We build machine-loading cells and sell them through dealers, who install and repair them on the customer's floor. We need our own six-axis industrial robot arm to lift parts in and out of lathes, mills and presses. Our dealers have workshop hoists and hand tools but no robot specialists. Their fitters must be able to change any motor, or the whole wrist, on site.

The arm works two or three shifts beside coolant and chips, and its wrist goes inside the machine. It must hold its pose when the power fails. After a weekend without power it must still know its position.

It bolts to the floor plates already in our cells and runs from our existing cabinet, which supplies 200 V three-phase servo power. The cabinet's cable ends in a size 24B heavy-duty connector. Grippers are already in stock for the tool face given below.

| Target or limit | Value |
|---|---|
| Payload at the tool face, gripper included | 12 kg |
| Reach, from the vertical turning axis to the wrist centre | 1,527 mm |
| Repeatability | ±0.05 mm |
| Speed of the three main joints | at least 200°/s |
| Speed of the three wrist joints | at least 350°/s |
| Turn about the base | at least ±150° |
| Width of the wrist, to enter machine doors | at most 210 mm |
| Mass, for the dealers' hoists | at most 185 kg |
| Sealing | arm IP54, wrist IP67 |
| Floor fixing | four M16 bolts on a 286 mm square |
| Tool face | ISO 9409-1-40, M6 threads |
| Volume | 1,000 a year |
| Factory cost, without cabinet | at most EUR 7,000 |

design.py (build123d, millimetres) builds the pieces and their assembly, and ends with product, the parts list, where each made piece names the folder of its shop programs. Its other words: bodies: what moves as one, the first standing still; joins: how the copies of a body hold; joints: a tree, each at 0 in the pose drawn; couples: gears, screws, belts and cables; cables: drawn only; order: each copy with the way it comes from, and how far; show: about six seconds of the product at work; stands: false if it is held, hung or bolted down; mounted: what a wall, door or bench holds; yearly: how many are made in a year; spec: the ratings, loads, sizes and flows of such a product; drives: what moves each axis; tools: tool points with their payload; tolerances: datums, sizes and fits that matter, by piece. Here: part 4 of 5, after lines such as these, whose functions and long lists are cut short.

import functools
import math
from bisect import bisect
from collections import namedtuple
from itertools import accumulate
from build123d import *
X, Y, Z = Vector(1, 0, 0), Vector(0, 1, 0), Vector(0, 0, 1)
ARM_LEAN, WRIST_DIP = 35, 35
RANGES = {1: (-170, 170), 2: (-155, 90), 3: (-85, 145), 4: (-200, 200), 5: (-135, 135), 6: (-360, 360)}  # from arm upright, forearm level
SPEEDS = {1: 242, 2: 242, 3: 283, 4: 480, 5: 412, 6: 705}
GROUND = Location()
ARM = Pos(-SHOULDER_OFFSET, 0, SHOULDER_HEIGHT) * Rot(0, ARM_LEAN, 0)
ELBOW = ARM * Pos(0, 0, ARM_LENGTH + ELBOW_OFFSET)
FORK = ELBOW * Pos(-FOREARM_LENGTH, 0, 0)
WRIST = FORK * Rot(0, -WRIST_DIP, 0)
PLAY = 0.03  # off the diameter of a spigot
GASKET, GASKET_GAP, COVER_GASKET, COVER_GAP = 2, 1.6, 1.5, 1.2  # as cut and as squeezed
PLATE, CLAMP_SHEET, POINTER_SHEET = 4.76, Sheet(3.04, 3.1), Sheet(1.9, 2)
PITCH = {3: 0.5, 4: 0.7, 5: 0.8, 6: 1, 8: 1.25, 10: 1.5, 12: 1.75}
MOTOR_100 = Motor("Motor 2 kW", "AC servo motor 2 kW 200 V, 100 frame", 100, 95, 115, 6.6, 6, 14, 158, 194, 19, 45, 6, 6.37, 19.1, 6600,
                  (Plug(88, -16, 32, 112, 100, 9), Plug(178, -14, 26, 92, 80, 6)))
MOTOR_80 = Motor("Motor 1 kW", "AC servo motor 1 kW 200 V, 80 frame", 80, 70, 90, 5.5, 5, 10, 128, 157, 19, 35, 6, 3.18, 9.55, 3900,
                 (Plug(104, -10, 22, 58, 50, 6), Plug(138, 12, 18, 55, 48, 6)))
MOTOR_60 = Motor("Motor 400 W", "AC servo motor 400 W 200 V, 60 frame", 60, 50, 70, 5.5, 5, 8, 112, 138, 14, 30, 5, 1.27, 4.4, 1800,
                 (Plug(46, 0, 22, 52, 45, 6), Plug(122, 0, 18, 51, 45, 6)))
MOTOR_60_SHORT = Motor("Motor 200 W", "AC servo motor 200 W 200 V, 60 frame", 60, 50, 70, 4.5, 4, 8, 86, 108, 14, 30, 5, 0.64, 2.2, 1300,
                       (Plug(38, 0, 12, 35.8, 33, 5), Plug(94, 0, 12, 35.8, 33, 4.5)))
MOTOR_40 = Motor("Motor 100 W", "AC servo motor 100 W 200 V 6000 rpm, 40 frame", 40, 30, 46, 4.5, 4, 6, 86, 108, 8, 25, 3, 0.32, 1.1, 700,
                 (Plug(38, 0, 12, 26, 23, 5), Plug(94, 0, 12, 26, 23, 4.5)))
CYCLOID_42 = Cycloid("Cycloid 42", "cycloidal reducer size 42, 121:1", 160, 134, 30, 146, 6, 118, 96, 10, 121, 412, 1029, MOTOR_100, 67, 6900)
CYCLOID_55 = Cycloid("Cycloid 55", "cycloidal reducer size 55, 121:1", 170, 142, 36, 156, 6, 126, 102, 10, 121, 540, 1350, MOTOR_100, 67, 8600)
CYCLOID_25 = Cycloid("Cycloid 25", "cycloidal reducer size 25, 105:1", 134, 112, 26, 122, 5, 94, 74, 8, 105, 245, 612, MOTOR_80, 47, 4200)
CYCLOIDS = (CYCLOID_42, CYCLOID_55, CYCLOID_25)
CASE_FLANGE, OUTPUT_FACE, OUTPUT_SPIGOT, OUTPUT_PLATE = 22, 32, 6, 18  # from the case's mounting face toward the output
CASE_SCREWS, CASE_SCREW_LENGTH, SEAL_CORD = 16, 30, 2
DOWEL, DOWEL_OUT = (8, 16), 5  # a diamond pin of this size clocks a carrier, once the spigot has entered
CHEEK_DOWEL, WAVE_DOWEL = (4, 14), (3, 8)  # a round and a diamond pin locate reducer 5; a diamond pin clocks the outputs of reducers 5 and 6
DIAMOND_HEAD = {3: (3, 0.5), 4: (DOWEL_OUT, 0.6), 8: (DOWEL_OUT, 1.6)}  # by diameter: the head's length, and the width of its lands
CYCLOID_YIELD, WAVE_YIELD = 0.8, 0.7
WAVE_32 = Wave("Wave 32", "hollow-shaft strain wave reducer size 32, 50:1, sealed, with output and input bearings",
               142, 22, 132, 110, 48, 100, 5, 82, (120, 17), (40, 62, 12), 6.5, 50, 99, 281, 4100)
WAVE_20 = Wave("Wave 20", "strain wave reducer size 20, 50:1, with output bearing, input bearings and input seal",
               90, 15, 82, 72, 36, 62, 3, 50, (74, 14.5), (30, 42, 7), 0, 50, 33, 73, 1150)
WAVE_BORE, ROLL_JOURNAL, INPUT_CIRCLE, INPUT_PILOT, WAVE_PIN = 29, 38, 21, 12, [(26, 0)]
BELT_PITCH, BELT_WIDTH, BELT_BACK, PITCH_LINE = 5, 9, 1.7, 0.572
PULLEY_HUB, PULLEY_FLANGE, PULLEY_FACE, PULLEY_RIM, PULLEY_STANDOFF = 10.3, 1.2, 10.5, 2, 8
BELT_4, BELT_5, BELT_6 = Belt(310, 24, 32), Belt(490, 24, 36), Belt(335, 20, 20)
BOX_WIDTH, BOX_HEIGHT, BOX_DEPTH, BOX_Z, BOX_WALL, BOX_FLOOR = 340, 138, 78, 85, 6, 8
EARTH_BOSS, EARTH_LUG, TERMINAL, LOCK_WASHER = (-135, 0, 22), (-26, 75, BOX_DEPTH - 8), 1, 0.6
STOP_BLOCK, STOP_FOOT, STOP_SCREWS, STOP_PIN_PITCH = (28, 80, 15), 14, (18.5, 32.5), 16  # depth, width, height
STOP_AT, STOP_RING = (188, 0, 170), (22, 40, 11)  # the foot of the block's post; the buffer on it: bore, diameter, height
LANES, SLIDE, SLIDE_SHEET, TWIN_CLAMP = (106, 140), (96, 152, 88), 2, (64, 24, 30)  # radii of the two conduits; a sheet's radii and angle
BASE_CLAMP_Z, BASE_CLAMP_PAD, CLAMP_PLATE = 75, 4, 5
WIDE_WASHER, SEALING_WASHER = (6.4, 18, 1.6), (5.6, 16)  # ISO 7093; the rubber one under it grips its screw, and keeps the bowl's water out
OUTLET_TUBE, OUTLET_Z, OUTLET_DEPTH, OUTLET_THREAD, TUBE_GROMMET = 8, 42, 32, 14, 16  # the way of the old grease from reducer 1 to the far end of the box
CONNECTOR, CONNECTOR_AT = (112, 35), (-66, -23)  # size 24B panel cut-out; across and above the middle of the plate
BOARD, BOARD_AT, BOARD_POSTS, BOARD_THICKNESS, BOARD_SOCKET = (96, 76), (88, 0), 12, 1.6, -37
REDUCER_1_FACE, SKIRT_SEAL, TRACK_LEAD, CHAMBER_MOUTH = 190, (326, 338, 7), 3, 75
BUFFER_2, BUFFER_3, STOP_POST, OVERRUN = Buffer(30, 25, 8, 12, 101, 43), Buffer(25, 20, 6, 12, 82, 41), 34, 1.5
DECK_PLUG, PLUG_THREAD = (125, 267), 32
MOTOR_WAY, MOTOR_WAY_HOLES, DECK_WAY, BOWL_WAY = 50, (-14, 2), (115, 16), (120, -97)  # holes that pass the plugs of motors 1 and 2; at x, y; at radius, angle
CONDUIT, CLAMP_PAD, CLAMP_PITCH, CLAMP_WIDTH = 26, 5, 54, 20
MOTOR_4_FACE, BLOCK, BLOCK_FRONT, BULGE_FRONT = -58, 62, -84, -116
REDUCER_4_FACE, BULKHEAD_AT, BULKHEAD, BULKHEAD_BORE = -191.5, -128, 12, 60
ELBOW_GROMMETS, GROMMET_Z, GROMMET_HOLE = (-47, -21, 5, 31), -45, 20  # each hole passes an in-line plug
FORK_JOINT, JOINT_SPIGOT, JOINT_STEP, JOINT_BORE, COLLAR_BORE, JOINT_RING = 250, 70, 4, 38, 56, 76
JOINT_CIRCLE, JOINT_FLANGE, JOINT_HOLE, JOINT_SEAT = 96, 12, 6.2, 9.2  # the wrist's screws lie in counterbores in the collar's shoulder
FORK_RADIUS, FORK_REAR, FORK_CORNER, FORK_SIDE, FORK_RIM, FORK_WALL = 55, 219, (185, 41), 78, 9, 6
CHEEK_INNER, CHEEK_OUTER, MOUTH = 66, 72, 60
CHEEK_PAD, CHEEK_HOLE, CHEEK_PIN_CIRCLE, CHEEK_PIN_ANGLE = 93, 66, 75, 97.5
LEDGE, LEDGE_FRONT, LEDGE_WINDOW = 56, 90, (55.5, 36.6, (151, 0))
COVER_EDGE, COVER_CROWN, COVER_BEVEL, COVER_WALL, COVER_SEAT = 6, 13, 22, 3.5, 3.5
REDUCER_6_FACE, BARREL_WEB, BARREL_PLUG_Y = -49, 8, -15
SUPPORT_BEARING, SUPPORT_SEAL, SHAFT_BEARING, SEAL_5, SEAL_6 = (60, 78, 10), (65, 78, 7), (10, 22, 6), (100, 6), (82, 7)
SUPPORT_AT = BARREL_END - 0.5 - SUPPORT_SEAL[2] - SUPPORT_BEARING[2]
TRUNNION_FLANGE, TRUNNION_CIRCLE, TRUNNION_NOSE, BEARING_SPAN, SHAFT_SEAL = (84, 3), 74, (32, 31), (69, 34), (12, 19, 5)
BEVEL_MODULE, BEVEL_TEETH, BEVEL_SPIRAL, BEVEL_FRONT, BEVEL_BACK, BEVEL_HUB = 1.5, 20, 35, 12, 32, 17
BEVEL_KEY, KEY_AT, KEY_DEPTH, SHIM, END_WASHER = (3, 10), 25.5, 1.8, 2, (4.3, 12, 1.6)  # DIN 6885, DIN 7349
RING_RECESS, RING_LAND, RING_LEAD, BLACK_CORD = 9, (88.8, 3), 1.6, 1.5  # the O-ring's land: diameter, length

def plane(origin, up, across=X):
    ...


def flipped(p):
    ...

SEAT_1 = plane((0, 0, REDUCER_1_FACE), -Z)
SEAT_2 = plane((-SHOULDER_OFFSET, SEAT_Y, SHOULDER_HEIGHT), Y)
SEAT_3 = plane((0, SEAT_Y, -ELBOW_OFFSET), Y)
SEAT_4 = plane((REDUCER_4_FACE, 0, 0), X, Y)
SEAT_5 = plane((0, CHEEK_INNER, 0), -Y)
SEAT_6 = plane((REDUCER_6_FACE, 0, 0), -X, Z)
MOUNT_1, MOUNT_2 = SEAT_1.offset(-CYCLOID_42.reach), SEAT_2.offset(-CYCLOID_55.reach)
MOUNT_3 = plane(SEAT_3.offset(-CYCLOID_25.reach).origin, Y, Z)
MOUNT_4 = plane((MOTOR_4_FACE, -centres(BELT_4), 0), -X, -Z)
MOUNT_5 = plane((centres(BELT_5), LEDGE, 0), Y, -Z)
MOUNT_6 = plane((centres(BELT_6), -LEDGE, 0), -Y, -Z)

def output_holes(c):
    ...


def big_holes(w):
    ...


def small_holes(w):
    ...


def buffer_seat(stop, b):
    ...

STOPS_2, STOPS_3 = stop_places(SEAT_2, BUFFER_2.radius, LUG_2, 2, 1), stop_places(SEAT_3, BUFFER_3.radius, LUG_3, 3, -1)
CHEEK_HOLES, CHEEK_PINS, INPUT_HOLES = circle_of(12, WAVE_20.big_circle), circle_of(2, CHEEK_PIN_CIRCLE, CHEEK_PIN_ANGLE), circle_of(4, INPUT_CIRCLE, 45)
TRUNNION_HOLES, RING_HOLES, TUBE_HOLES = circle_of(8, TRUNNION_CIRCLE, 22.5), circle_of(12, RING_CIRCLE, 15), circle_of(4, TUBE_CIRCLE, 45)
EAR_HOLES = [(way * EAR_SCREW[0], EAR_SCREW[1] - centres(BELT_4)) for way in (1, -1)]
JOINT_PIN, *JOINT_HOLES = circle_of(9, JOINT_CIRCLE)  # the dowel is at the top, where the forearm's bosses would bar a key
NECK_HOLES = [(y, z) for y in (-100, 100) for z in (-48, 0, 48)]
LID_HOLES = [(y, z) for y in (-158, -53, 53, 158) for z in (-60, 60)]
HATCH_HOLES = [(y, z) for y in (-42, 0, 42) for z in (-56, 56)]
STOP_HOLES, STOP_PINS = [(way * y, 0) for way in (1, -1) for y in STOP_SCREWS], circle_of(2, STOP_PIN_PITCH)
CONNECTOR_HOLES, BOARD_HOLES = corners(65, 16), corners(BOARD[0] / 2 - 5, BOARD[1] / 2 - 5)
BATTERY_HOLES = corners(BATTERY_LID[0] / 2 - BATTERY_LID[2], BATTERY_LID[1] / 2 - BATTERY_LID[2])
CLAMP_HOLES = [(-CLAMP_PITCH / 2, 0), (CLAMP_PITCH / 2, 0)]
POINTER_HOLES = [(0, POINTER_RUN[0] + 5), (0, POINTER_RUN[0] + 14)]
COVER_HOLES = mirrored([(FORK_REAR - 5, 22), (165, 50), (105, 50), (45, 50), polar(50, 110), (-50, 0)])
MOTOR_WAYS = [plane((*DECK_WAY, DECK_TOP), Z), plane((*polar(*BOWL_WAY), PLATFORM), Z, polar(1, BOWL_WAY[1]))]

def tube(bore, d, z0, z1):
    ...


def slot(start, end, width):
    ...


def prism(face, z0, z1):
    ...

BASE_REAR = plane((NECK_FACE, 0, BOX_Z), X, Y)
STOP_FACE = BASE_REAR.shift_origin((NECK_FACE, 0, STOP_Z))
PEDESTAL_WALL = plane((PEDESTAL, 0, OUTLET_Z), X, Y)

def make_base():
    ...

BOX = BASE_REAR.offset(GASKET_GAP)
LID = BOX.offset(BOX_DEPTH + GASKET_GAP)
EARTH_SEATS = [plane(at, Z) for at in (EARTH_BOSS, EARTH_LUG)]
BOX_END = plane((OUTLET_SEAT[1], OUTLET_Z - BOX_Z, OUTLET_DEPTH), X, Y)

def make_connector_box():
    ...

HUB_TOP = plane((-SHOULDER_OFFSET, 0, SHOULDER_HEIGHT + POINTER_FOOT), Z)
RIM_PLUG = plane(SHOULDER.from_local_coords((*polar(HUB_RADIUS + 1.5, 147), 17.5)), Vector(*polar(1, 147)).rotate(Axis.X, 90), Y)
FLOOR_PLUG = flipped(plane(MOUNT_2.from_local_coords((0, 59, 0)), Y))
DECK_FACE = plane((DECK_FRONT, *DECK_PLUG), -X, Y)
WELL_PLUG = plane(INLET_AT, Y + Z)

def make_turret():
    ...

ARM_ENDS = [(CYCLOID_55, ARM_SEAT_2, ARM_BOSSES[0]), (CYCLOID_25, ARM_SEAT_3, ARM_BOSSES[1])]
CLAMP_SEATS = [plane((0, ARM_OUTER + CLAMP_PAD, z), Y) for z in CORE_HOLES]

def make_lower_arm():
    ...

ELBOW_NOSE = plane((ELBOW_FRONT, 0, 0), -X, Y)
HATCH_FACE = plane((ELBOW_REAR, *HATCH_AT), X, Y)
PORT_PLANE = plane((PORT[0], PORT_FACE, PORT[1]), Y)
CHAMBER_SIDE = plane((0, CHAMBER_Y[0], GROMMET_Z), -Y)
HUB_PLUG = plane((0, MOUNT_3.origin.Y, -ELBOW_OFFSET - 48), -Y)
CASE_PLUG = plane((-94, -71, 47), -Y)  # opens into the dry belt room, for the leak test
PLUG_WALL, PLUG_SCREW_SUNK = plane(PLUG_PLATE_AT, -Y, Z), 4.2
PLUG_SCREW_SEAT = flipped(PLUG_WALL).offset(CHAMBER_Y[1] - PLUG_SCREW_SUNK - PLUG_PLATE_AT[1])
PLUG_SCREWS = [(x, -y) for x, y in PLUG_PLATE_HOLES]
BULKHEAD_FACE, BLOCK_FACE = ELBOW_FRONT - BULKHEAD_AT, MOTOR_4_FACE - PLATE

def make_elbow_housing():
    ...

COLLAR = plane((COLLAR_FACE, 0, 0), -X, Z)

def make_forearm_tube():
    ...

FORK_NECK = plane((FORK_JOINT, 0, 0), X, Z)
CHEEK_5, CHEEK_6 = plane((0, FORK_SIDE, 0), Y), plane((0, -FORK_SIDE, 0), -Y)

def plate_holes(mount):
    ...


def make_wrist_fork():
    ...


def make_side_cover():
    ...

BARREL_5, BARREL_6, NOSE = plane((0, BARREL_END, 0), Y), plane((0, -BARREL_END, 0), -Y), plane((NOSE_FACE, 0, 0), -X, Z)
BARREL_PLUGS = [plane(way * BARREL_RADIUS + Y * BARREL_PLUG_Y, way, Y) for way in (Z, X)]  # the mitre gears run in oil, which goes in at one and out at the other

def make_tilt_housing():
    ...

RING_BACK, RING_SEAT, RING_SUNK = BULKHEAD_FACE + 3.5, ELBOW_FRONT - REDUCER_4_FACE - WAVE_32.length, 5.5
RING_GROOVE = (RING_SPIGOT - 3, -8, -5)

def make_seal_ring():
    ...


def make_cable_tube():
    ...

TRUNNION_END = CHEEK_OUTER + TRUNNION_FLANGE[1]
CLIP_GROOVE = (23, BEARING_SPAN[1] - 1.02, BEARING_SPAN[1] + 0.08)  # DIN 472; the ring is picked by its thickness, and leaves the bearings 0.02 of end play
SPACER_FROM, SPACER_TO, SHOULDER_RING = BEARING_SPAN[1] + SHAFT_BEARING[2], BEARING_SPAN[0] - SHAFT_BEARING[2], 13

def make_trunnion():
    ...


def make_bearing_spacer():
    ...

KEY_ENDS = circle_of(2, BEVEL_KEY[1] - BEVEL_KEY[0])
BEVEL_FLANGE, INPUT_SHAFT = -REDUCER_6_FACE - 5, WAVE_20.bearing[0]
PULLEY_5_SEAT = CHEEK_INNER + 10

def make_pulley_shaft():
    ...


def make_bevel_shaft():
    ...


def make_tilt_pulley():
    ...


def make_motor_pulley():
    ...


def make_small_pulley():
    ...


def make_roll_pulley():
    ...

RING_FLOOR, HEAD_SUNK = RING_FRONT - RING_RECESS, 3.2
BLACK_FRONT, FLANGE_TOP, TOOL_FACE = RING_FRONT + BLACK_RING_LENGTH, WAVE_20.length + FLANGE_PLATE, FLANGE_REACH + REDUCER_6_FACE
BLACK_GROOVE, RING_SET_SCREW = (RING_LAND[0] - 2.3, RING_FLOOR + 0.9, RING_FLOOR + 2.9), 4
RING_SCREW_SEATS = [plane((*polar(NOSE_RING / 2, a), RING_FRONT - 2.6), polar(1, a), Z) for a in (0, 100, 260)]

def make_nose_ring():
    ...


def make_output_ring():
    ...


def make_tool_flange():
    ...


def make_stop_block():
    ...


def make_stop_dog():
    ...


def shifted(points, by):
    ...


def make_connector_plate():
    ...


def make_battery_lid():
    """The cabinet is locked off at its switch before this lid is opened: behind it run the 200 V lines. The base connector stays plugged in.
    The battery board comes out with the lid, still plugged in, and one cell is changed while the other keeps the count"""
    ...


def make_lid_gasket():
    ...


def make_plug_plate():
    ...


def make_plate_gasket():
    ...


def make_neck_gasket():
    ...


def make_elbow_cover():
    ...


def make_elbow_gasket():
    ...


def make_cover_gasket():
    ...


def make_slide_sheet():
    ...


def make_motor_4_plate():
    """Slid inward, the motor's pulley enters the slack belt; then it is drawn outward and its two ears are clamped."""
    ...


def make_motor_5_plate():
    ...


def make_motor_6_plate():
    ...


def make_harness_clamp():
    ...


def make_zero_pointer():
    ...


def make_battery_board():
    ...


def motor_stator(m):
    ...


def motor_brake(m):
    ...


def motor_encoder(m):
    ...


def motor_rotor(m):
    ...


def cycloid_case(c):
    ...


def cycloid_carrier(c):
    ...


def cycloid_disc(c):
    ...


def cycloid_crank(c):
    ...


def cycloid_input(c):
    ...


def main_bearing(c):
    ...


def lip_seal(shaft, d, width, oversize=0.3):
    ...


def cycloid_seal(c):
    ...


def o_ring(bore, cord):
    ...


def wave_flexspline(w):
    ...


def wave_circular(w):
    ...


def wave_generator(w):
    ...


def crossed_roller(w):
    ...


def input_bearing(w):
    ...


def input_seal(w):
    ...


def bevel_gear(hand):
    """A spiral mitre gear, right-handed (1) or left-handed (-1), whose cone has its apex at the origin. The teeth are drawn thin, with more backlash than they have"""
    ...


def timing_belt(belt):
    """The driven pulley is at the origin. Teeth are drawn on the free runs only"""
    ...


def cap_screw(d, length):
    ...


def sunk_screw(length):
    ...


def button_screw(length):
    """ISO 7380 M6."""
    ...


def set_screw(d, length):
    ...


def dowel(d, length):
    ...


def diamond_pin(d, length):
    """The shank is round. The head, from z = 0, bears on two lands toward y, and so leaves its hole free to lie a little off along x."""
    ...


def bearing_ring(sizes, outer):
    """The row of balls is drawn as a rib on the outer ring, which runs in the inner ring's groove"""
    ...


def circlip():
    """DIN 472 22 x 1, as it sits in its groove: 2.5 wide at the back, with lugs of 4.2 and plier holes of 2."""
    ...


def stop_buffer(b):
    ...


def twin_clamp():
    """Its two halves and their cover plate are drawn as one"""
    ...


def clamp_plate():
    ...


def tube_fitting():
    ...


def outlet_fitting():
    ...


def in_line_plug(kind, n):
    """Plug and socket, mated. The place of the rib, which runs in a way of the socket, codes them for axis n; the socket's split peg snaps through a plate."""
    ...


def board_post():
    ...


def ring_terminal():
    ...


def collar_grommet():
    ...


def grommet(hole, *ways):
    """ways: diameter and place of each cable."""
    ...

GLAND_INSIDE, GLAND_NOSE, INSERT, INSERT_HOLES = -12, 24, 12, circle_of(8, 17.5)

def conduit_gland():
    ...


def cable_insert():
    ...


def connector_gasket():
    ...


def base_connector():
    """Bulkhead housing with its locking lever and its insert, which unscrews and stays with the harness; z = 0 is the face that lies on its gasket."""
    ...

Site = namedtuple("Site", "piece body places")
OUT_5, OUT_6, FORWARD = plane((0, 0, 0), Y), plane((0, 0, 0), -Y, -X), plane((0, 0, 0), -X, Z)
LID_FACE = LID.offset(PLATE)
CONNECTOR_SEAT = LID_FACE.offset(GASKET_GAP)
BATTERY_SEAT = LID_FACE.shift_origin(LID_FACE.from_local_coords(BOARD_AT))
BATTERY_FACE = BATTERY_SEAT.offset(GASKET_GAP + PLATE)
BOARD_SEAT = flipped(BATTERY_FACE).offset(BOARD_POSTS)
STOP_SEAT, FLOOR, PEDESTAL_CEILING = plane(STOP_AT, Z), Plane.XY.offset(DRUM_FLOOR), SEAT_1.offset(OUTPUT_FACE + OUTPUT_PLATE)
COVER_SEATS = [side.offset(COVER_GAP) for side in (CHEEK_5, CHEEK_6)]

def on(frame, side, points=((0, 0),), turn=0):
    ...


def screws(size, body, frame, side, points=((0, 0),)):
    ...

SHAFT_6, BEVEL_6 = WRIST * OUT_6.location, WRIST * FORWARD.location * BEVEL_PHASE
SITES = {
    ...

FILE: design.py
    "buffers 2": Site("Shoulder buffer", "turret", [buffer_seat(stop, BUFFER_2).location for stop in STOPS_2]),
    "buffers 3": Site("Stop buffer", "elbow", [ELBOW * buffer_seat(stop, BUFFER_3).location for stop in STOPS_3]),
    "outer earth washer": Site("Toothed washer", "frame", on(BOX.location, EARTH_SEATS[1])),
    "outer earth screw": screws("M5x10", "frame", BOX.location, EARTH_SEATS[1].offset(LOCK_WASHER)),
    "well plug": Site("Grease plug", "turret", on(GROUND, WELL_PLUG)),
    "tube fitting": Site("Tube fitting", "frame", on(GROUND, PEDESTAL_CEILING)),
    "tube grommet": Site("Grommet 8", "frame", on(GROUND, PEDESTAL_WALL)),
    "outlet fitting": Site("Outlet fitting", "frame", on(BOX.location, BOX_END)),
    "arm plugs": Site("Grease plug", "lower arm", [ARM * seat.offset(OUTPUT_FACE + OUTPUT_PLATE).location for _, seat, _ in ARM_ENDS]),
    "barrel plugs": Site("Grease plug", "wrist", [WRIST * at.offset(-0.5).location for at in BARREL_PLUGS]),
    "collar grommet": Site("Collar grommet", "forearm", on(FORK, FORK_NECK.offset(-JOINT_STEP), turn=-90)),
    "support seal": Site("Support seal", "wrist", on(WRIST, flipped(BARREL_6.offset(-0.5)))),
    "stop screws": screws("M8x30", "frame", GROUND, STOP_FACE.offset(STOP_FOOT), STOP_HOLES),
    "stop dowels": Site("Dowel 8x16", "frame", on(GROUND, STOP_FACE.offset(-DOWEL[1] / 2), STOP_PINS)),
    "box screws": screws("M6x20", "frame", GROUND, BOX.offset(BOX_FLOOR), NECK_HOLES),
    "plate screws": screws("M5x16", "frame", GROUND, LID_FACE, LID_HOLES),
    "connector screws": screws("M4x10", "frame", GROUND, CONNECTOR_SEAT.offset(4), shifted(CONNECTOR_HOLES, CONNECTOR_AT)),
    "board posts": Site("Board post", "frame", on(GROUND, flipped(BATTERY_FACE), BOARD_HOLES)),
    "board screws": screws("M3x8", "frame", GROUND, BOARD_SEAT.offset(BOARD_THICKNESS), BOARD_HOLES),
    "battery lid screws": screws("M4x12", "frame", GROUND, BATTERY_FACE, BATTERY_HOLES),
    "pointer screws": screws("M4x8", "turret", GROUND, HUB_TOP.offset(POINTER_SHEET.thick), POINTER_HOLES),
    "skirt seal": Site("Skirt seal", "turret", on(GROUND, SEAT_1)),
    "rim plug": Site("Grease plug", "turret", on(GROUND, RIM_PLUG)),
    "floor plug": Site("Grease plug", "turret", on(GROUND, FLOOR_PLUG)),
    "deck gland": Site("Conduit gland", "turret", on(GROUND, DECK_FACE)),
    "turret grommets": Site("Twin grommet", "turret", [way.location for way in MOTOR_WAYS]),
    "clamps": Site("Harness clamp", "lower arm", [ARM * seat.location for seat in CLAMP_SEATS]),
    "clamp screws": Site("Screw M6x12", "lower arm", [at for seat in CLAMP_SEATS for at in on(ARM, seat.offset(CLAMP_SHEET.thick), CLAMP_HOLES)]),
    "elbow plugs": Site("Grease plug", "elbow", on(ELBOW, HUB_PLUG) + on(ELBOW, CASE_PLUG)),
    "port gland": Site("Conduit gland", "elbow", on(ELBOW, PORT_PLANE)),
    "port insert": Site("Cable insert", "elbow", on(ELBOW, PORT_PLANE.offset(GLAND_INSIDE))),
    "elbow grommets": Site("Grommet 6", "elbow", on(ELBOW, CHAMBER_SIDE, [(x, 0) for x in ELBOW_GROMMETS])),
    "plug plate screws": screws("M4x10", "elbow", ELBOW, PLUG_SCREW_SEAT, PLUG_SCREWS),
    "hatch screws": screws("M4x14", "elbow", ELBOW, HATCH_FACE.offset(GASKET_GAP + PLATE), HATCH_HOLES),
    "ring screws": screws("M5x20", "elbow", ELBOW, flipped(ELBOW_NOSE.offset(RING_BACK + RING_SUNK)), small_holes(WAVE_32)),
    "nose O-ring": Site(f"O-ring {RING_GROOVE[0]}", "elbow", on(ELBOW, ELBOW_NOSE.offset(sum(RING_GROOVE[1:]) / 2))),
    "bulkhead screws": screws("M5x25", "elbow", ELBOW, flipped(ELBOW_NOSE.offset(BULKHEAD_FACE - BULKHEAD)), RING_HOLES),
    "ear washers": Site("Washer M5", "elbow", on(ELBOW, flipped(MOUNT_4), [(x, -y) for x, y in EAR_HOLES])),
    "ear screws": screws("M5x16", "elbow", ELBOW, flipped(MOUNT_4).offset(1), [(x, -y) for x, y in EAR_HOLES]),
    "root screws": screws("M5x35", "forearm", ELBOW, SEAT_4.offset(WAVE_32.big_length), big_holes(WAVE_32)),
    "tube screws": screws("M3x8", "forearm", ELBOW, flipped(SEAT_4.offset(-3)), TUBE_HOLES),
    "fork screws": screws("M5x25", "forearm", ELBOW, flipped(COLLAR.offset(-JOINT_FLANGE)), JOINT_HOLES),
    "fork dowel": Site("Dowel 5x12", "forearm", on(ELBOW, COLLAR.offset(-8), [JOINT_PIN])),
    "fork ring": Site(f"O-ring {JOINT_RING}", "forearm", on(ELBOW, COLLAR.offset(-1))),
    "plate 5 screws": screws("M4x12", "forearm", FORK, CHEEK_5.offset(LEDGE + PLATE - FORK_SIDE), plate_holes(MOUNT_5)),
    "plate 6 screws": screws("M4x12", "forearm", FORK, CHEEK_6.offset(LEDGE + PLATE - FORK_SIDE), plate_holes(MOUNT_6)),
    "cheek screws": screws("M3x12", "forearm", FORK, OUT_5.offset(CHEEK_OUTER), CHEEK_HOLES),
    "cheek dowel": Site("Dowel 4x14", "forearm", on(FORK, OUT_5.offset(CHEEK_INNER - DOWEL_OUT), CHEEK_PINS[:1])),  # both pins stand out, to be pulled
    "cheek pin": Site("Diamond pin 4x14", "forearm", on(FORK, OUT_5.offset(CHEEK_INNER - DOWEL_OUT), CHEEK_PINS[1:], CHEEK_PIN_ANGLE)),
    "trunnion screws": Site("Countersunk screw", "forearm", on(FORK, OUT_6.offset(TRUNNION_END), TRUNNION_HOLES)),
    "shaft seal": Site("Shaft seal", "forearm", on(FORK, flipped(OUT_6.offset(TRUNNION_END)))),
    "support inner ring": Site("Support bearing inner ring", "forearm", on(FORK, OUT_6.offset(SUPPORT_AT))),
    "support outer ring": Site("Support bearing outer ring", "wrist", on(WRIST, OUT_6.offset(SUPPORT_AT))),
    **{f"{end} {ring} ring": Site(f"Shaft bearing {ring} ring", body, on(FORK, OUT_6.offset(z)))
       for end, z in (("first", BEARING_SPAN[0] - SHAFT_BEARING[2]), ("second", BEARING_SPAN[1])) for ring, body in (("inner", "pulley shaft"), ("outer", "forearm"))},
    **{f"cover {n} gasket": Site("Cover gasket", "forearm", on(FORK, side)) for n, side in ((5, CHEEK_5), (6, CHEEK_6))},
    **{f"cover {n}": Site("Side cover", "forearm", on(FORK, seat)) for n, seat in zip((5, 6), COVER_SEATS)},
    **{f"cover {n} screws": Site("Cover screw", "forearm", on(FORK, seat.offset(COVER_SEAT), COVER_HOLES)) for n, seat in zip((5, 6), COVER_SEATS)},
    "tilt pulley screws": screws("M3x16", "generator 5", FORK, OUT_5.offset(PULLEY_5_SEAT), INPUT_HOLES),
    "web screws": screws("M3x16", "wrist", WRIST, SEAT_5.offset(WAVE_20.length + BARREL_WEB), small_holes(WAVE_20)),
    "web dowel": Site("Diamond pin 3x8", "wrist", on(WRIST, SEAT_5.offset(WAVE_20.length - 3), WAVE_PIN)),
    "tilt seal": Site("Tilt seal", "wrist", on(WRIST, flipped(BARREL_5.offset(-0.5)))),
    "nose screws": screws("M3x25", "wrist", WRIST, SEAT_6.offset(RING_FLOOR - HEAD_SUNK), big_holes(WAVE_20)),
    "flange seal": Site("Flange seal", "wrist", on(WRIST, flipped(SEAT_6.offset(RING_FLOOR + SEAL_6[1])))),
    "black O-ring": Site("O-ring 86", "wrist", on(WRIST, SEAT_6.offset(sum(BLACK_GROOVE[1:]) / 2))),
    "black ring screws": Site(f"Set screw M3x{RING_SET_SCREW}", "wrist", [WRIST * SEAT_6.location * seat.location for seat in RING_SCREW_SEATS]),
    "flange dowel": Site("Diamond pin 3x8", "flange", on(WRIST, SEAT_6.offset(WAVE_20.length - 3), WAVE_PIN)),
    "bevel shaft screws": screws("M3x12", "generator 6", BEVEL_6, flipped(Plane.XY.offset(BEVEL_FLANGE)), INPUT_HOLES),
    "flange screws": screws("M3x16", "flange", WRIST, SEAT_6.offset(FLANGE_TOP - HEAD_SUNK), small_holes(WAVE_20))}


def fitted(piece, shape):
    return [at * shape for site in SITES.values() if site.piece == piece for at in site.places]


def fitted_screws(d, length):
    return fitted(f"Screw M{d}x{length}", cap_screw(d, length))


def copy_names():
    count, found = {}, {}
    for use, site in SITES.items():
        first = count.get(site.piece, 0)
        count[site.piece] = first + len(site.places)
        found[use] = [f"{site.piece}-{k + 1}" for k in range(first, count[site.piece])]
    return found


COPIES = copy_names()


def names(*uses):
    """The copies at these sites; a name that is no site is a piece with one copy."""
    return [name for use in uses for name in COPIES.get(use, [f"{use}-1"])]


def spot(frame, point=(0, 0, 0)):
    return [round(v, 3) for v in (frame * Pos(*point)).position]


def heading(frame, way):
    return [round(v, 6) for v in (frame * Pos(*way)).position - frame.position]


BELT_PLANE = PULLEY_STANDOFF + PULLEY_HUB + PULLEY_FLANGE + BELT_WIDTH / 2 + 0.4
ROLL_BELT = plane((MOTOR_4_FACE - BELT_PLANE, 0, 0), X, -Y)

if __name__ == "__main__":
    assembly = Compound(children=[
        GROUND * make_base(),  # Base-1
        STOP_SEAT.location * make_stop_block(),  # Stop block-1
        *fitted("Slide sheet", make_slide_sheet()),  # Slide sheet
        BASE_REAR.location * make_neck_gasket(),  # Neck gasket-1
        BOX.location * make_connector_box(),  # Connector box-1
        BOX.offset(BOX_DEPTH).location * make_plate_gasket(),  # Plate gasket-1
        LID.location * make_connector_plate(),  # Connector plate-1
        LID_FACE.location * Pos(*CONNECTOR_AT) * connector_gasket(),  # Connector gasket-1
        CONNECTOR_SEAT.location * Pos(*CONNECTOR_AT) * base_connector(),  # Base connector-1
        BATTERY_SEAT.location * make_lid_gasket(),  # Lid gasket-1
        BATTERY_SEAT.offset(GASKET_GAP).location * make_battery_lid(),  # Battery lid-1
        BOARD_SEAT.location * make_battery_board(),  # Battery board-1
        GROUND * make_turret(),  # Turret-1
        *fitted("Stop dog", make_stop_dog()),  # Stop dog
        HUB_TOP.location * Rot(0, 0, 90) * make_zero_pointer(),  # Zero pointer-1
        ARM * make_lower_arm(),  # Lower arm-1
        *fitted("Harness clamp", make_harness_clamp()),  # Harness clamp
        ELBOW * make_elbow_housing(),  # Elbow housing-1
        ELBOW * HATCH_FACE.location * make_elbow_gasket(),  # Elbow gasket-1
        ELBOW * HATCH_FACE.offset(GASKET_GAP).location * make_elbow_cover(),  # Elbow cover-1
        ELBOW * PLUG_WALL.location * make_plug_plate(),  # Plug plate-1
        ELBOW * ELBOW_NOSE.location * make_seal_ring(),  # Seal ring-1
        ELBOW * MOUNT_4.location * make_motor_4_plate(),  # Roll motor plate-1
        ELBOW * SEAT_4.location * make_cable_tube(),  # Cable tube-1
        ELBOW * make_forearm_tube(),  # Forearm tube-1
        FORK * make_wrist_fork(),  # Wrist fork-1
        FORK * MOUNT_5.location * Rot(0, 0, -90) * make_motor_5_plate(),  # Tilt motor plate-1
        FORK * MOUNT_6.location * Rot(0, 0, 90) * make_motor_6_plate(),  # Flange motor plate-1
        *fitted("Cover gasket", make_cover_gasket()),  # Cover gasket
        *fitted("Side cover", make_side_cover()),  # Side cover
        FORK * OUT_6.location * make_trunnion(),  # Trunnion-1
        FORK * OUT_6.location * make_bearing_spacer(),  # Bearing spacer-1
        SHAFT_6 * make_pulley_shaft(),  # Pulley shaft-1
        FORK * OUT_5.location * make_tilt_pulley(),  # Tilt pulley-1
        *fitted("Motor pulley", make_motor_pulley()),  # Motor pulley
        *fitted("Small pulley", make_small_pulley()),  # Small pulley
        *fitted("Roll pulley", make_roll_pulley()),  # Roll pulley
        WRIST * make_tilt_housing(),  # Tilt housing-1
        BEVEL_6 * make_bevel_shaft(),  # Bevel shaft-1
        WRIST * SEAT_6.location * make_nose_ring(),  # Nose ring-1
        WRIST * SEAT_6.location * make_output_ring(),  # Output ring-1
        WRIST * SEAT_6.location * make_tool_flange(),  # Tool flange-1
        *fitted("Motor 2 kW stator", motor_stator(MOTOR_100)),  # Motor 2 kW stator
        *fitted("Motor 2 kW brake", motor_brake(MOTOR_100)),  # Motor 2 kW brake
        *fitted("Motor 2 kW encoder", motor_encoder(MOTOR_100)),  # Motor 2 kW encoder
        *fitted("Motor 2 kW rotor", motor_rotor(MOTOR_100)),  # Motor 2 kW rotor
        *fitted("Motor 1 kW stator", motor_stator(MOTOR_80)),  # Motor 1 kW stator
        *fitted("Motor 1 kW brake", motor_brake(MOTOR_80)),  # Motor 1 kW brake
        *fitted("Motor 1 kW encoder", motor_encoder(MOTOR_80)),  # Motor 1 kW encoder
        *fitted("Motor 1 kW rotor", motor_rotor(MOTOR_80)),  # Motor 1 kW rotor
        *fitted("Motor 400 W stator", motor_stator(MOTOR_60)),  # Motor 400 W stator
        *fitted("Motor 400 W brake", motor_brake(MOTOR_60)),  # Motor 400 W brake
        *fitted("Motor 400 W encoder", motor_encoder(MOTOR_60)),  # Motor 400 W encoder
        *fitted("Motor 400 W rotor", motor_rotor(MOTOR_60)),  # Motor 400 W rotor
        *fitted("Motor 200 W stator", motor_stator(MOTOR_60_SHORT)),  # Motor 200 W stator
        *fitted("Motor 200 W brake", motor_brake(MOTOR_60_SHORT)),  # Motor 200 W brake
        *fitted("Motor 200 W encoder", motor_encoder(MOTOR_60_SHORT)),  # Motor 200 W encoder
        *fitted("Motor 200 W rotor", motor_rotor(MOTOR_60_SHORT)),  # Motor 200 W rotor
        *fitted("Motor 100 W stator", motor_stator(MOTOR_40)),  # Motor 100 W stator
        *fitted("Motor 100 W brake", motor_brake(MOTOR_40)),  # Motor 100 W brake
        *fitted("Motor 100 W encoder", motor_encoder(MOTOR_40)),  # Motor 100 W encoder
        *fitted("Motor 100 W rotor", motor_rotor(MOTOR_40)),  # Motor 100 W rotor
        *fitted("Cycloid 42 case", cycloid_case(CYCLOID_42)),  # Cycloid 42 case
        *fitted("Cycloid 42 carrier", cycloid_carrier(CYCLOID_42)),  # Cycloid 42 carrier
        *fitted("Cycloid 42 disc", cycloid_disc(CYCLOID_42)),  # Cycloid 42 disc
        *fitted("Cycloid 42 crank", cycloid_crank(CYCLOID_42)),  # Cycloid 42 crank
        *fitted("Cycloid 42 input gear", cycloid_input(CYCLOID_42)),  # Cycloid 42 input gear
        *fitted("Cycloid 42 main bearing", main_bearing(CYCLOID_42)),  # Cycloid 42 main bearing
        *fitted("Cycloid 42 seal", cycloid_seal(CYCLOID_42)),  # Cycloid 42 seal
        *fitted("Cycloid 55 case", cycloid_case(CYCLOID_55)),  # Cycloid 55 case
        *fitted("Cycloid 55 carrier", cycloid_carrier(CYCLOID_55)),  # Cycloid 55 carrier
        *fitted("Cycloid 55 disc", cycloid_disc(CYCLOID_55)),  # Cycloid 55 disc
        *fitted("Cycloid 55 crank", cycloid_crank(CYCLOID_55)),  # Cycloid 55 crank
        *fitted("Cycloid 55 input gear", cycloid_input(CYCLOID_55)),  # Cycloid 55 input gear
        *fitted("Cycloid 55 main bearing", main_bearing(CYCLOID_55)),  # Cycloid 55 main bearing
        *fitted("Cycloid 55 seal", cycloid_seal(CYCLOID_55)),  # Cycloid 55 seal
        *fitted("Cycloid 25 case", cycloid_case(CYCLOID_25)),  # Cycloid 25 case
        *fitted("Cycloid 25 carrier", cycloid_carrier(CYCLOID_25)),  # Cycloid 25 carrier
        *fitted("Cycloid 25 disc", cycloid_disc(CYCLOID_25)),  # Cycloid 25 disc
        *fitted("Cycloid 25 crank", cycloid_crank(CYCLOID_25)),  # Cycloid 25 crank
        *fitted("Cycloid 25 input gear", cycloid_input(CYCLOID_25)),  # Cycloid 25 input gear
        *fitted("Cycloid 25 main bearing", main_bearing(CYCLOID_25)),  # Cycloid 25 main bearing
        *fitted("Cycloid 25 seal", cycloid_seal(CYCLOID_25)),  # Cycloid 25 seal
        *fitted("Wave 32 flexspline", wave_flexspline(WAVE_32)),  # Wave 32 flexspline
        *fitted("Wave 32 circular spline", wave_circular(WAVE_32)),  # Wave 32 circular spline
        *fitted("Wave 32 generator", wave_generator(WAVE_32)),  # Wave 32 generator
        *fitted("Wave 32 crossed roller", crossed_roller(WAVE_32)),  # Wave 32 crossed roller
        *fitted("Wave 32 input bearing", input_bearing(WAVE_32)),  # Wave 32 input bearing
        *fitted("Wave 32 input seal", input_seal(WAVE_32)),  # Wave 32 input seal
        *fitted("Wave 32 output seal", lip_seal(WAVE_32.small - 8, WAVE_32.race[0], 4, 0)),  # Wave 32 output seal
        *fitted("Wave 20 flexspline", wave_flexspline(WAVE_20)),  # Wave 20 flexspline
        *fitted("Wave 20 circular spline", wave_circular(WAVE_20)),  # Wave 20 circular spline
        *fitted("Wave 20 generator", wave_generator(WAVE_20)),  # Wave 20 generator
        *fitted("Wave 20 crossed roller", crossed_roller(WAVE_20)),  # Wave 20 crossed roller
        *fitted("Wave 20 input bearing", input_bearing(WAVE_20)),  # Wave 20 input bearing
        *fitted("Wave 20 input seal", input_seal(WAVE_20)),  # Wave 20 input seal
        ELBOW * ROLL_BELT.location * timing_belt(BELT_4),  # Roll belt-1
        FORK * OUT_5.offset(LEDGE + BELT_PLANE).location * timing_belt(BELT_5),  # Tilt belt-1
        FORK * Plane.XZ.offset(LEDGE + BELT_PLANE).location * timing_belt(BELT_6),  # Flange belt-1
        *fitted("Bevel gear", bevel_gear(1)),  # Bevel gear
        *fitted("Left bevel gear", bevel_gear(-1)),  # Left bevel gear
        *fitted("Key", prism(slot(*KEY_ENDS, BEVEL_KEY[0]), 0, BEVEL_KEY[0])),  # Key
        *fitted("Shim", tube(SHAFT_BEARING[0] + 0.1, SHOULDER_RING, 0, SHIM)),  # Shim
        *fitted("End washer", tube(*END_WASHER[:2], 0, END_WASHER[2])),  # End washer
        *fitted("Support bearing inner ring", bearing_ring(SUPPORT_BEARING, False)),  # Support bearing inner ring
        *fitted("Support bearing outer ring", bearing_ring(SUPPORT_BEARING, True)),  # Support bearing outer ring
        *fitted("Shaft bearing inner ring", bearing_ring(SHAFT_BEARING, False)),  # Shaft bearing inner ring
        *fitted("Shaft bearing outer ring", bearing_ring(SHAFT_BEARING, True)),  # Shaft bearing outer ring
        FORK * OUT_6.offset(CLIP_GROOVE[1]).location * circlip(),  # Circlip-1
        *fitted("Skirt seal", lip_seal(*SKIRT_SEAL)),  # Skirt seal

        *fitted("Shaft seal", lip_seal(*SHAFT_SEAL)),  # Shaft seal
        *fitted("Tilt seal", lip_seal(WAVE_20.big, *SEAL_5)),  # Tilt seal
        *fitted("Flange seal", lip_seal(WAVE_20.small, *SEAL_6)),  # Flange seal
        *fitted("O-ring 139", o_ring(139, SEAL_CORD)),  # O-ring 139
        *fitted("O-ring 131", o_ring(131, SEAL_CORD)),  # O-ring 131
        *fitted("O-ring 123", o_ring(123, SEAL_CORD)),  # O-ring 123
        *fitted("O-ring 117", o_ring(117, SEAL_CORD)),  # O-ring 117
        *fitted("O-ring 115", o_ring(115, SEAL_CORD)),  # O-ring 115
        *fitted("O-ring 109", o_ring(109, SEAL_CORD)),  # O-ring 109
        *fitted("O-ring 91", o_ring(91, SEAL_CORD)),  # O-ring 91
        *fitted("O-ring 76", o_ring(JOINT_RING, 2.5)),  # O-ring 76
        *fitted("O-ring 86", o_ring(BLACK_GROOVE[0], BLACK_CORD)),  # O-ring 86
        *fitted("Support seal", lip_seal(*SUPPORT_SEAL)),  # Support seal
        *fitted("Ring buffer", tube(STOP_RING[0] - 0.3, STOP_RING[1], 0, STOP_RING[2])),  # Ring buffer
        *fitted("Shoulder buffer", stop_buffer(BUFFER_2)),  # Shoulder buffer
        *fitted("Stop buffer", stop_buffer(BUFFER_3)),  # Stop buffer
        *fitted("Earth terminal", ring_terminal()),  # Earth terminal
        *fitted("Toothed washer", tube(5.3, 10, 0, LOCK_WASHER)),  # Toothed washer
        *fitted("Collar grommet", collar_grommet()),  # Collar grommet
        *fitted("Grease plug", set_screw(10, 8)),  # Grease plug
        *fitted("Tube fitting", tube_fitting()),  # Tube fitting
        *fitted("Outlet fitting", outlet_fitting()),  # Outlet fitting
        *fitted("Conduit gland", conduit_gland()),  # Conduit gland
        *fitted("Cable insert", cable_insert()),  # Cable insert
        *fitted("Twin clamp", twin_clamp()),  # Twin clamp
        *fitted("Clamp plate", clamp_plate()),  # Clamp plate
        *fitted("Power plug 3", in_line_plug("Power", 3)),  # Power plug 3
        *fitted("Power plug 4", in_line_plug("Power", 4)),  # Power plug 4
        *fitted("Power plug 5", in_line_plug("Power", 5)),  # Power plug 5
        *fitted("Power plug 6", in_line_plug("Power", 6)),  # Power plug 6
        *fitted("Encoder plug 3", in_line_plug("Encoder", 3)),  # Encoder plug 3
        *fitted("Encoder plug 4", in_line_plug("Encoder", 4)),  # Encoder plug 4
        *fitted("Encoder plug 5", in_line_plug("Encoder", 5)),  # Encoder plug 5
        *fitted("Encoder plug 6", in_line_plug("Encoder", 6)),  # Encoder plug 6
        *fitted("Twin grommet", grommet(MOTOR_WAY, *zip((p.cable for p in MOTOR_100.plugs), MOTOR_WAY_HOLES))),  # Twin grommet
        *fitted("Grommet 8", grommet(TUBE_GROMMET, (OUTLET_TUBE, 0))),  # Grommet 8
        *fitted("Grommet 6", grommet(GROMMET_HOLE, (6, 0))),  # Grommet 6
        *fitted("Board post", board_post()),  # Board post
        *fitted("Dowel 8x16", dowel(*DOWEL)),  # Dowel 8x16
        *fitted("Dowel 5x12", dowel(5, 12)),  # Dowel 5x12
        *fitted("Dowel 4x14", dowel(*CHEEK_DOWEL)),  # Dowel 4x14
        *fitted("Diamond pin 8x16", diamond_pin(*DOWEL)),  # Diamond pin 8x16
        *fitted("Diamond pin 4x14", diamond_pin(*CHEEK_DOWEL)),  # Diamond pin 4x14
        *fitted("Diamond pin 3x8", diamond_pin(*WAVE_DOWEL)),  # Diamond pin 3x8
        *fitted("Washer M5", tube(5.3, 10, 0, 1)),  # Washer M5
        *fitted("Wide washer", tube(*WIDE_WASHER[:2], 0, WIDE_WASHER[2])),  # Wide washer
        *fitted("Sealing washer", tube(*SEALING_WASHER, 0, GASKET)),  # Sealing washer
        *fitted("Button screw", button_screw(10)),  # Button screw
        *fitted("Set screw M3x4", set_screw(3, RING_SET_SCREW)),  # Set screw M3x4
        *fitted("Set screw M4x6", set_screw(4, 6)),  # Set screw M4x6
        *fitted("Set screw M4x8", set_screw(4, 8)),  # Set screw M4x8
        *fitted("Countersunk screw", sunk_screw(8)),  # Countersunk screw
        *fitted("Cover screw", cap_screw(3, 10)),  # Cover screw
        *fitted_screws(3, 8),  # Screw M3x8
        *fitted_screws(3, 12),  # Screw M3x12
        *fitted_screws(3, 16),  # Screw M3x16
        *fitted_screws(3, 25),  # Screw M3x25
        *fitted_screws(4, 8),  # Screw M4x8
        *fitted_screws(4, 10),  # Screw M4x10
        *fitted_screws(4, 12),  # Screw M4x12
        *fitted_screws(4, 14),  # Screw M4x14
        *fitted_screws(5, 10),  # Screw M5x10
        *fitted_screws(5, 12),  # Screw M5x12
        *fitted_screws(5, 16),  # Screw M5x16
        *fitted_screws(5, 20),  # Screw M5x20
        *fitted_screws(5, 25),  # Screw M5x25
        *fitted_screws(5, 30),  # Screw M5x30
        *fitted_screws(5, 35),  # Screw M5x35
        *fitted_screws(6, 12),  # Screw M6x12
        *fitted_screws(6, 20),  # Screw M6x20
        *fitted_screws(6, 25),  # Screw M6x25
        *fitted_screws(6, 30),  # Screw M6x30
        *fitted_screws(6, 40),  # Screw M6x40
        *fitted_screws(6, 55),  # Screw M6x55
        *fitted_screws(8, 30),  # Screw M8x30
        *fitted_screws(10, 35),  # Screw M10x35
    ])

# ---- Pieces
YELLOW, BLACK, ZINC, RUBBER = "#f5b91e paint", "#2a2b2e paint", "zinc steel", "black rubber"
IRON, DUCTILE, A356, AL6061, AL7075 = "cast iron", "ductile iron", "aluminium A356", "aluminium 6061-T6", "aluminium 7075-T6"
C45, CRMO, S355, NBR = "steel C45", "alloy steel 42CrMo4", "structural steel S355", "rubber NBR"
MADE = {
    "Base": (IRON, YELLOW), "Connector box": (A356, YELLOW), "Turret": (DUCTILE, YELLOW), "Lower arm": (DUCTILE, YELLOW), "Elbow housing": (A356, YELLOW),
    "Forearm tube": (A356, YELLOW), "Wrist fork": (A356, YELLOW), "Side cover": (A356, YELLOW), "Tilt housing": (A356, YELLOW),
    "Seal ring": (AL6061, YELLOW), "Nose ring": (AL6061, YELLOW), "Cable tube": (AL6061, "aluminium"), "Bearing spacer": (AL6061, "aluminium"),
    "Trunnion": (C45, "blackened steel"), "Bevel shaft": (C45, "blackened steel"), "Output ring": (AL6061, BLACK), "Tool flange": (AL7075, "aluminium"),
    "Stop block": (C45, YELLOW), "Pulley shaft": (C45, "blackened steel"),
    "Tilt pulley": (AL7075, "aluminium"), "Motor pulley": (AL7075, "aluminium"), "Small pulley": (AL7075, "aluminium"),
    "Roll pulley": (AL7075, "aluminium"),
    "Connector plate": (S355, YELLOW), "Elbow cover": (S355, YELLOW), "Tilt motor plate": (S355, ZINC), "Flange motor plate": (S355, ZINC), "Harness clamp": (S355, YELLOW),
    "Zero pointer": (S355, "blackened steel"), "Roll motor plate": (S355, YELLOW), "Slide sheet": ("PP", "white plastic"),
    "Neck gasket": (NBR, RUBBER), "Plate gasket": (NBR, RUBBER), "Elbow gasket": (NBR, RUBBER), "Cover gasket": (NBR, RUBBER), "Battery board": ("FR4", "green plastic"),
    "Battery lid": (S355, YELLOW), "Lid gasket": (NBR, RUBBER), "Plug plate": (S355, ZINC), "Stop dog": (CRMO, YELLOW)}


def bought(name, grams, finish="steel", material="steel", threads=None):
    return {"bought": name, "grams": round(grams, 1), "finish": finish, "material": material, **({"threads": threads} if threads else {})}


def tapped(points, d, z0, z1, pitch=None, male=False):
    return [{"male": male, "d": d, "pitch": pitch or PITCH[d], "from": [*p, z0], "to": [*p, z1]} for p in points]


def motor_pieces(m):
    name, end = f"{m.name}, with shaft seal, 24 V brake and absolute encoder", tapped([(0, 0)], 6, m.shaft_length, m.shaft_length - 15) if m.shaft > 15 else None
    return {f"{m.label} stator": bought(name, 0.57 * m.grams, BLACK), f"{m.label} brake": bought(name, 0.17 * m.grams, BLACK),
            f"{m.label} encoder": bought(name, 0.05 * m.grams, "#38393c plastic", "PA6-GF30"), f"{m.label} rotor": bought(name, 0.21 * m.grams, threads=end)}


def cycloid_pieces(c):
    shares = {"case": 0.297, "disc": 0.08, "crank": 0.03, "main bearing": 0.045, "input gear": 0.028}
    return {**{f"{c.label} {part}": bought(c.name, share * c.grams, YELLOW if part == "case" else "steel") for part, share in shares.items()},
            f"{c.label} carrier": bought(c.name, 0.333 * c.grams, threads=tapped(output_holes(c), c.output_screw, OUTPUT_FACE, OUTPUT_FACE - 2 * c.output_screw - 1)),
            f"{c.label} seal": bought(c.name, 0.002 * c.grams, RUBBER, "rubber FKM")}


def wave_pieces(w, in_big, in_generator):
    return {f"{w.label} flexspline": bought(w.name, 0.34 * w.grams, threads=in_big), f"{w.label} crossed roller": bought(w.name, 0.08 * w.grams),
            f"{w.label} circular spline": bought(w.name, 0.35 * w.grams, "blackened steel", threads=tapped(small_holes(w), w.screw, w.length, w.length - 3 * w.screw)),
            f"{w.label} generator": bought(w.name, 0.2 * w.grams, threads=in_generator), f"{w.label} input bearing": bought(w.name, 0.013 * w.grams),
            f"{w.label} input seal": bought(w.name, 0.001 * w.grams, RUBBER, "rubber FKM")}


def buffer_piece(b):
    return bought(f"polyurethane buffer {b.d} x {b.height}, 92 Shore A, with M{b.thread} stud", b.d ** 2 * b.height / 650, "#f5b91e plastic", "TPU",
                  tapped([(0, 0)], b.thread, 0, -b.stud, male=True))


def seal_piece(shaft, d, width):  # the slim sizes of robot joints, which DIN 3760 doesn't list
    return bought(f"radial lip seal {shaft} x {d} x {width}, FKM", shaft * width / 25, RUBBER, "rubber FKM")


def belt_piece(belt):
    return bought(f"timing belt HTD {belt.length}-5M-{BELT_WIDTH}", 0.037 * belt.length, RUBBER, "rubber CR")


PIECES = {
    **{name: {"folder": name.lower().replace(" ", "_"), "material": material, "finish": finish} for name, (material, finish) in MADE.items()},
    **{name: piece for m in (MOTOR_100, MOTOR_80, MOTOR_60, MOTOR_60_SHORT, MOTOR_40) for name, piece in motor_pieces(m).items()},
    **{name: piece for c in CYCLOIDS for name, piece in cycloid_pieces(c).items()},
    "Wave 32 output seal": bought(WAVE_32.name, 0.002 * WAVE_32.grams, RUBBER, "rubber FKM"),
    **wave_pieces(WAVE_32, tapped(TUBE_HOLES, 3, 0, 6), None), **wave_pieces(WAVE_20, tapped(CHEEK_HOLES, 3, 0, 9), tapped(INPUT_HOLES, 3, 0, 9)),
    "Roll belt": belt_piece(BELT_4), "Tilt belt": belt_piece(BELT_5), "Flange belt": belt_piece(BELT_6),
    "Skirt seal": seal_piece(*SKIRT_SEAL), "Support seal": seal_piece(*SUPPORT_SEAL), "Shaft seal": seal_piece(*SHAFT_SEAL),
    "Tilt seal": seal_piece(WAVE_20.big, *SEAL_5), "Flange seal": seal_piece(WAVE_20.small, *SEAL_6),
    **{piece: bought(f"spiral mitre gear module {BEVEL_MODULE}, {BEVEL_TEETH} teeth, {BEVEL_SPIRAL} degrees {hand} hand, bore 10 H7 with keyway, case hardened, teeth ground", 38)
       for piece, hand in (("Bevel gear", "right"), ("Left bevel gear", "left"))},
    "Key": bought("parallel key DIN 6885 A 3 x 3 x 10", 0.7), "Shim": bought(f"ground spacer ring 10 x {SHOULDER_RING} x {SHIM}, in steps of 0.02", 0.8),
    "End washer": bought("heavy washer DIN 7349 4.3", 1.2, ZINC), "Wide washer": bought("wide washer ISO 7093 6.4", 2.8, ZINC), "Washer M5": {"bought": "ISO7089 M5"},
    "Support bearing inner ring": bought("ball bearing 6812-2RS, 60 x 78 x 10", 40), "Support bearing outer ring": bought("ball bearing 6812-2RS, 60 x 78 x 10", 65),
    "Shaft bearing inner ring": {"bought": "BEARING 6900"}, "Shaft bearing outer ring": {"bought": "BEARING 6900"},
    "Circlip": {**bought("circlip DIN 472 22 x 1", 1, "blackened steel", "spring steel"), "flexible": True},
    **{f"O-ring {bore}": {"bought": f"ORING {bore}x{SEAL_CORD}"} for c in CYCLOIDS for bore in (c.spigot - 3, c.output - 3, RING_GROOVE[0])},
    f"O-ring {JOINT_RING}": {"bought": f"ORING {JOINT_RING}x2.5"}, "O-ring 86": {"bought": f"ORING {BLACK_GROOVE[0]:g}x{BLACK_CORD}"},
    "Shoulder buffer": buffer_piece(BUFFER_2), "Stop buffer": buffer_piece(BUFFER_3),
    "Ring buffer": bought(f"polyurethane ring buffer {STOP_RING[1]} x {STOP_RING[0]} x {STOP_RING[2]}, 92 Shore A", 12, "#f5b91e plastic", "TPU"),
    "Sealing washer": bought(f"rubber sealing washer for M6, {SEALING_WASHER[1]} x {GASKET}", 0.5, RUBBER, NBR),
    "Earth terminal": bought("ring terminal M5, 4 mm2", 1.5, ZINC, "copper"),
    "Toothed washer": bought("toothed lock washer DIN 6797 A 5.3", 0.3, ZINC, "spring steel"),
    "Collar grommet": bought(f"split four-hole cable grommet for a {JOINT_BORE} mm hole", 12, RUBBER, NBR),
    "Grease plug": bought("screw plug DIN 906 M10x1", 4, YELLOW, threads=tapped([(0, 0)], 10, 0, -8, 1, True)),
    "Tube fitting": bought(f"push-in fitting M10x1 for {OUTLET_TUBE} mm tube", 14, "brass", "brass C360", tapped([(0, 0)], 10, 0, -8, 1, True)),
    "Outlet fitting": bought(f"bulkhead push-in fitting M{OUTLET_THREAD}x1 for {OUTLET_TUBE} mm tube, with screw plug", 28, "brass", "brass C360",
                             tapped([(0, 0)], OUTLET_THREAD, 0, -8, 1, True)),
    "Conduit gland": bought(f"split conduit gland M32 for {CONDUIT} mm conduit, with strain relief", 85, BLACK, "aluminium", tapped([(0, 0)], PLUG_THREAD, 0, GLAND_INSIDE, 1.5, True)),
    "Cable insert": bought("slit sealing insert for an M32 cable gland, eight cables of 4.5 to 6 mm", 5, RUBBER, NBR),
    "Twin clamp": bought(f"twin clamp for two {CONDUIT} mm conduits, with cover plate", 45, "black plastic", "PA6"),
    "Clamp plate": bought(f"base plate with M6 thread for a twin clamp, {TWIN_CLAMP[0]} x {TWIN_CLAMP[1]}", 58, ZINC, threads=tapped([(0, 0)], 6, 0, CLAMP_PLATE)),
    **{f"{kind} plug {n}": bought(f"in-line plug and socket, {rating}, coding {code}, with mounting peg", grams, colour, "PA6") for n, code in zip((3, 4, 5, 6), "ABCD")
       for kind, rating, grams, colour in (("Power", "6 poles, 250 V 15 A", 7, "#e8731a plastic"), ("Encoder", "8 poles, 30 V 2 A", 3, "#2e9e4f plastic"))},
    "Base connector": bought("heavy-duty connector size 24B with locking lever, modular insert: 12 x 40 A, 12 x 10 A, 50 x 4 A and earth", 420, YELLOW, "aluminium"),
    "Connector gasket": bought("flange gasket for a size 24B bulkhead housing", 3, RUBBER, NBR),
    "Grommet 6": bought(f"split cable grommet 6 x {GROMMET_HOLE}", 3, RUBBER, NBR), "Grommet 8": bought(f"cable grommet {OUTLET_TUBE} x {TUBE_GROMMET}", 2, RUBBER, NBR),
    "Twin grommet": bought(f"split cable grommet for a {MOTOR_WAY} mm hole, two cables of 9 and 6 mm", 20, RUBBER, NBR),
    "Board post": bought(f"blind self-clinching standoff M3 x {BOARD_POSTS}", 0.9, ZINC, threads=tapped([(0, 0)], 3, BOARD_POSTS, BOARD_POSTS - 8)),
    **{f"Diamond pin {d}x{length}": bought(f"diamond locating pin {d} x {length}, hardened and ground, shank p6, head {d - PLAY:g} x {DIAMOND_HEAD[d][0]}", d * d * length / 180, "blackened steel")
       for d, length in (DOWEL, CHEEK_DOWEL, WAVE_DOWEL)},
    "Countersunk screw": {"bought": "ISO10642 M3x8"}, "Button screw": {"bought": "ISO7380 M6x10"}, "Cover screw": {"bought": "ISO4762 M3x10", "finish": YELLOW},
    **{site.piece: {"bought": f"{standard} {site.piece.split()[-1]}", "finish": "blackened steel"}
       for site in SITES.values() for kind, standard in (("Screw", "ISO4762"), ("Set screw", "ISO4026"), ("Dowel", "ISO2338")) if site.piece.startswith(kind)}}

# ---- Bodies, axes and drives
LINKS = {
    "frame": ["Base", "Stop block", "Neck gasket", "Connector box", "Plate gasket", "Connector plate", "Connector gasket", "Base connector",
              "Lid gasket", "Battery lid", "Battery board"],
    "turret": ["Turret", "Zero pointer"], "lower arm": ["Lower arm"],
    "elbow": ["Elbow housing", "Elbow gasket", "Elbow cover", "Plug plate", "Seal ring", "Roll motor plate", "Roll belt"],
    "forearm": ["Forearm tube", "Cable tube", "Wrist fork", "Tilt motor plate", "Flange motor plate", "Trunnion", "Bearing spacer", "Circlip", "Tilt belt", "Flange belt"],
    "wrist": ["Tilt housing", "Nose ring", "Output ring"], "flange": ["Tool flange"],
    **{f"rotor {n}": [] for n in range(1, 7)}, "generator 4": [], "generator 5": ["Tilt pulley"], "generator 6": ["Bevel shaft"], "pulley shaft": ["Pulley shaft"]}
POSE = {2: ARM_LEAN, 5: -WRIST_DIP}


def hinge(name, parent, body, frame, at, way, **more):
    return {"name": name, "type": "hinge", "on": parent, "moves": body, "at": spot(frame, at), "axis": heading(frame, way), **more}


def axis(n, *place):
    return hinge(f"axis {n}", *place, range=[end - POSE.get(n, 0) for end in RANGES[n]])


def shaft(body, parent, frame, seat, way):
    return hinge(body, parent, body, frame, seat.origin, way)


def reducer(n, follower, ratio, *parts):
    return {"follows": follower, "drive": f"axis {n}", "ratio": ratio, "between": names(*parts), "unit": True}


def drive(n, m, gear, ratio, efficiency, **more):
    """The motor's torque after the gearing; the controller keeps the mean and the peak to what the reducer bears."""
    return {"joint": f"axis {n}", "by": names(f"stator {n}", f"rotor {n}"), "rated": min(gear.rated, round(m.torque * ratio * efficiency, 1)),
            "peak": min(gear.limit, round(m.peak * ratio * efficiency, 1)), "speed": SPEEDS[n], "brake": True, **more}


JOINTS = [
    axis(1, "frame", "turret", GROUND, SEAT_1.origin, Z), axis(2, "turret", "lower arm", GROUND, SEAT_2.origin, Y), axis(3, "lower arm", "elbow", ELBOW, SEAT_3.origin, Y),
    axis(4, "elbow", "forearm", ELBOW, SEAT_4.origin, -X), axis(5, "forearm", "wrist", FORK, (0, 0, 0), Y), axis(6, "wrist", "flange", WRIST, SEAT_6.origin, -X),
    shaft("rotor 1", "turret", GROUND, MOUNT_1, Z), shaft("rotor 2", "turret", GROUND, MOUNT_2, Y), shaft("rotor 3", "elbow", ELBOW, MOUNT_3, Y),
    shaft("generator 4", "elbow", ELBOW, SEAT_4, -X), shaft("rotor 4", "elbow", ELBOW, MOUNT_4, -X),
    shaft("generator 5", "forearm", FORK, SEAT_5, Y), shaft("rotor 5", "forearm", FORK, MOUNT_5, Y),
    shaft("generator 6", "wrist", WRIST, SEAT_6, -X), shaft("rotor 6", "forearm", FORK, MOUNT_6, -Y),
    # The pulley shaft's bearings sit in the forearm's trunnion, on axis 5. Its angle is counted from the wrist, so the turn that a tilt asks of motor 6 is left out
    shaft("pulley shaft", "wrist", FORK, OUT_6.offset(BEARING_SPAN[0]), -Y)]
COUPLES = [
    reducer(1, "rotor 1", -CYCLOID_42.ratio, "input gear 1", "carrier 1"), reducer(2, "rotor 2", CYCLOID_55.ratio, "input gear 2", "carrier 2"),
    reducer(3, "rotor 3", -CYCLOID_25.ratio, "input gear 3", "carrier 3"), reducer(4, "generator 4", -WAVE_32.ratio, "generator 4", "flexspline 4"),
    reducer(5, "generator 5", WAVE_20.ratio + 1, "generator 5", "circular spline 5"), reducer(6, "generator 6", WAVE_20.ratio + 1, "generator 6", "circular spline 6"),
    {"follows": "rotor 4", "drive": "generator 4", "between": names("pulley 4", "roll pulley"), "belt": "Roll belt-1"},
    {"follows": "rotor 5", "drive": "generator 5", "between": names("pulley 5", "Tilt pulley"), "belt": "Tilt belt-1"},
    {"follows": "pulley shaft", "drive": "generator 6", "ratio": -1, "between": names("driving bevel", "driven bevel")},
    {"follows": "rotor 6", "drive": "pulley shaft", "between": names("pulley 6", "Pulley shaft"), "belt": "Flange belt-1"}]
DRIVES = [
    drive(1, MOTOR_100, CYCLOID_42, CYCLOID_42.ratio, CYCLOID_YIELD), drive(2, MOTOR_100, CYCLOID_55, CYCLOID_55.ratio, CYCLOID_YIELD),
    drive(3, MOTOR_80, CYCLOID_25, CYCLOID_25.ratio, CYCLOID_YIELD),
    drive(4, MOTOR_60, WAVE_32, WAVE_32.ratio * BELT_4.driven / BELT_4.driver, WAVE_YIELD),
    drive(5, MOTOR_60_SHORT, WAVE_20, (WAVE_20.ratio + 1) * BELT_5.driven / BELT_5.driver, WAVE_YIELD),
    drive(6, MOTOR_40, WAVE_20, WAVE_20.ratio + 1, WAVE_YIELD, **{"with": "axis 5"})]


# ---- Order of assembly
def put(use, frame=None, way=None, travel=60, **more):
    copies = [use] if use[0] == "@" else names(*use.split(", "))
    return {"put": copies, **({"from": heading(frame, way), "travel": travel} if way else {}), **more}


def group(name, *steps):
    return {"group": name, "steps": list(steps)}


def motor(n):
    return f"stator {n}, brake {n}, encoder {n}, rotor {n}"


def cycloid(n):
    return f"case {n}, main bearings {n}, lip seal {n}, carrier {n}, discs {n}, cranks {n}"


def wave(n):
    return f"flexspline {n}, crossed roller {n}, circular spline {n}, generator {n}, input seal {n}, front bearing {n}, rear bearing {n}"


def geared_motor(n, frame, way):
    return group(f"motor {n}", put(motor(n)), put(f"input gear {n}", frame, way), put(f"end screw {n}", frame, way, 70))


def ringed_reducer(n):
    return group(f"reducer {n}", put(cycloid(n)), put(f"case ring {n}, carrier ring {n}", in_place="opened"))


def screwed_in(use):
    return [{"put": [name], "from": heading(at, Z), "travel": 15} for name, at in zip(COPIES[use], SITES[use].places)]


def belt_motor(n, plate, frame, way):
    return group(f"motor {n}", put(motor(n)), put(plate, frame, way, 40), put(f"motor {n} screws", frame, -way, 160), put(f"pulley {n}", frame, way, 40),
                 *screwed_in(f"pulley {n} screws"))


def keyed_bevel(use, frame):
    return [put(f"{use} shim", frame, -Z, 30), put(f"{use} key", frame, X, 10), *(put(use + part, frame, -Z, 40) for part in ("", " washer", " screw"))]


def earthed(use, frame, way, travel=30):
    return [put(f"{use} {part}", frame, way, travel) for part in ("washer", "terminal", "screw")]


def slides(use, way, travel):
    return [put(f"{use} {part}", GROUND, way, travel) for part in ("sheets", "sheet washers", "sheet screws")]


def plugs(use, which):
    return ", ".join(f"{use} {kind} {n}" for kind, n in which)


def mounted_motor(n, frame, way):
    return [put(f"@motor {n}", frame, way, 300), put(f"motor {n} screws", frame, way, 220)]


# All screws are set with thread locker. Flanges of motors, reducers, rings and trunnion, and the carriers' faces round their screws, get a bead of flange sealant. Neither is drawn
# The conduits are clamped under the turret first. Once it is screwed down they are clamped to the pedestal, through the base's window.
# The harness is renewed with the turret in place: axis 1 brings the upper clamp over the window, and its screw is turned from the bowl.
ORDER = [
    *(ringed_reducer(n) for n in (1, 2, 3)), geared_motor(1, GROUND, -Z), geared_motor(2, GROUND, Y), geared_motor(3, ELBOW, Y),
    belt_motor(4, "Roll motor plate", ELBOW, -X), belt_motor(5, "Tilt motor plate", FORK, Y), belt_motor(6, "Flange motor plate", FORK, -Y),
    group("reducer 6", put(wave(6)), put("Bevel shaft", WRIST, X), put("bevel shaft screws", WRIST, X), *keyed_bevel("driven bevel", BEVEL_6)),
    group("output ring", put("Output ring"), put("flange seal", WRIST, X, 15), put("black O-ring", in_place="opened")),
    group("tool flange", put("Tool flange"), put("flange dowel", WRIST, X, 15)),
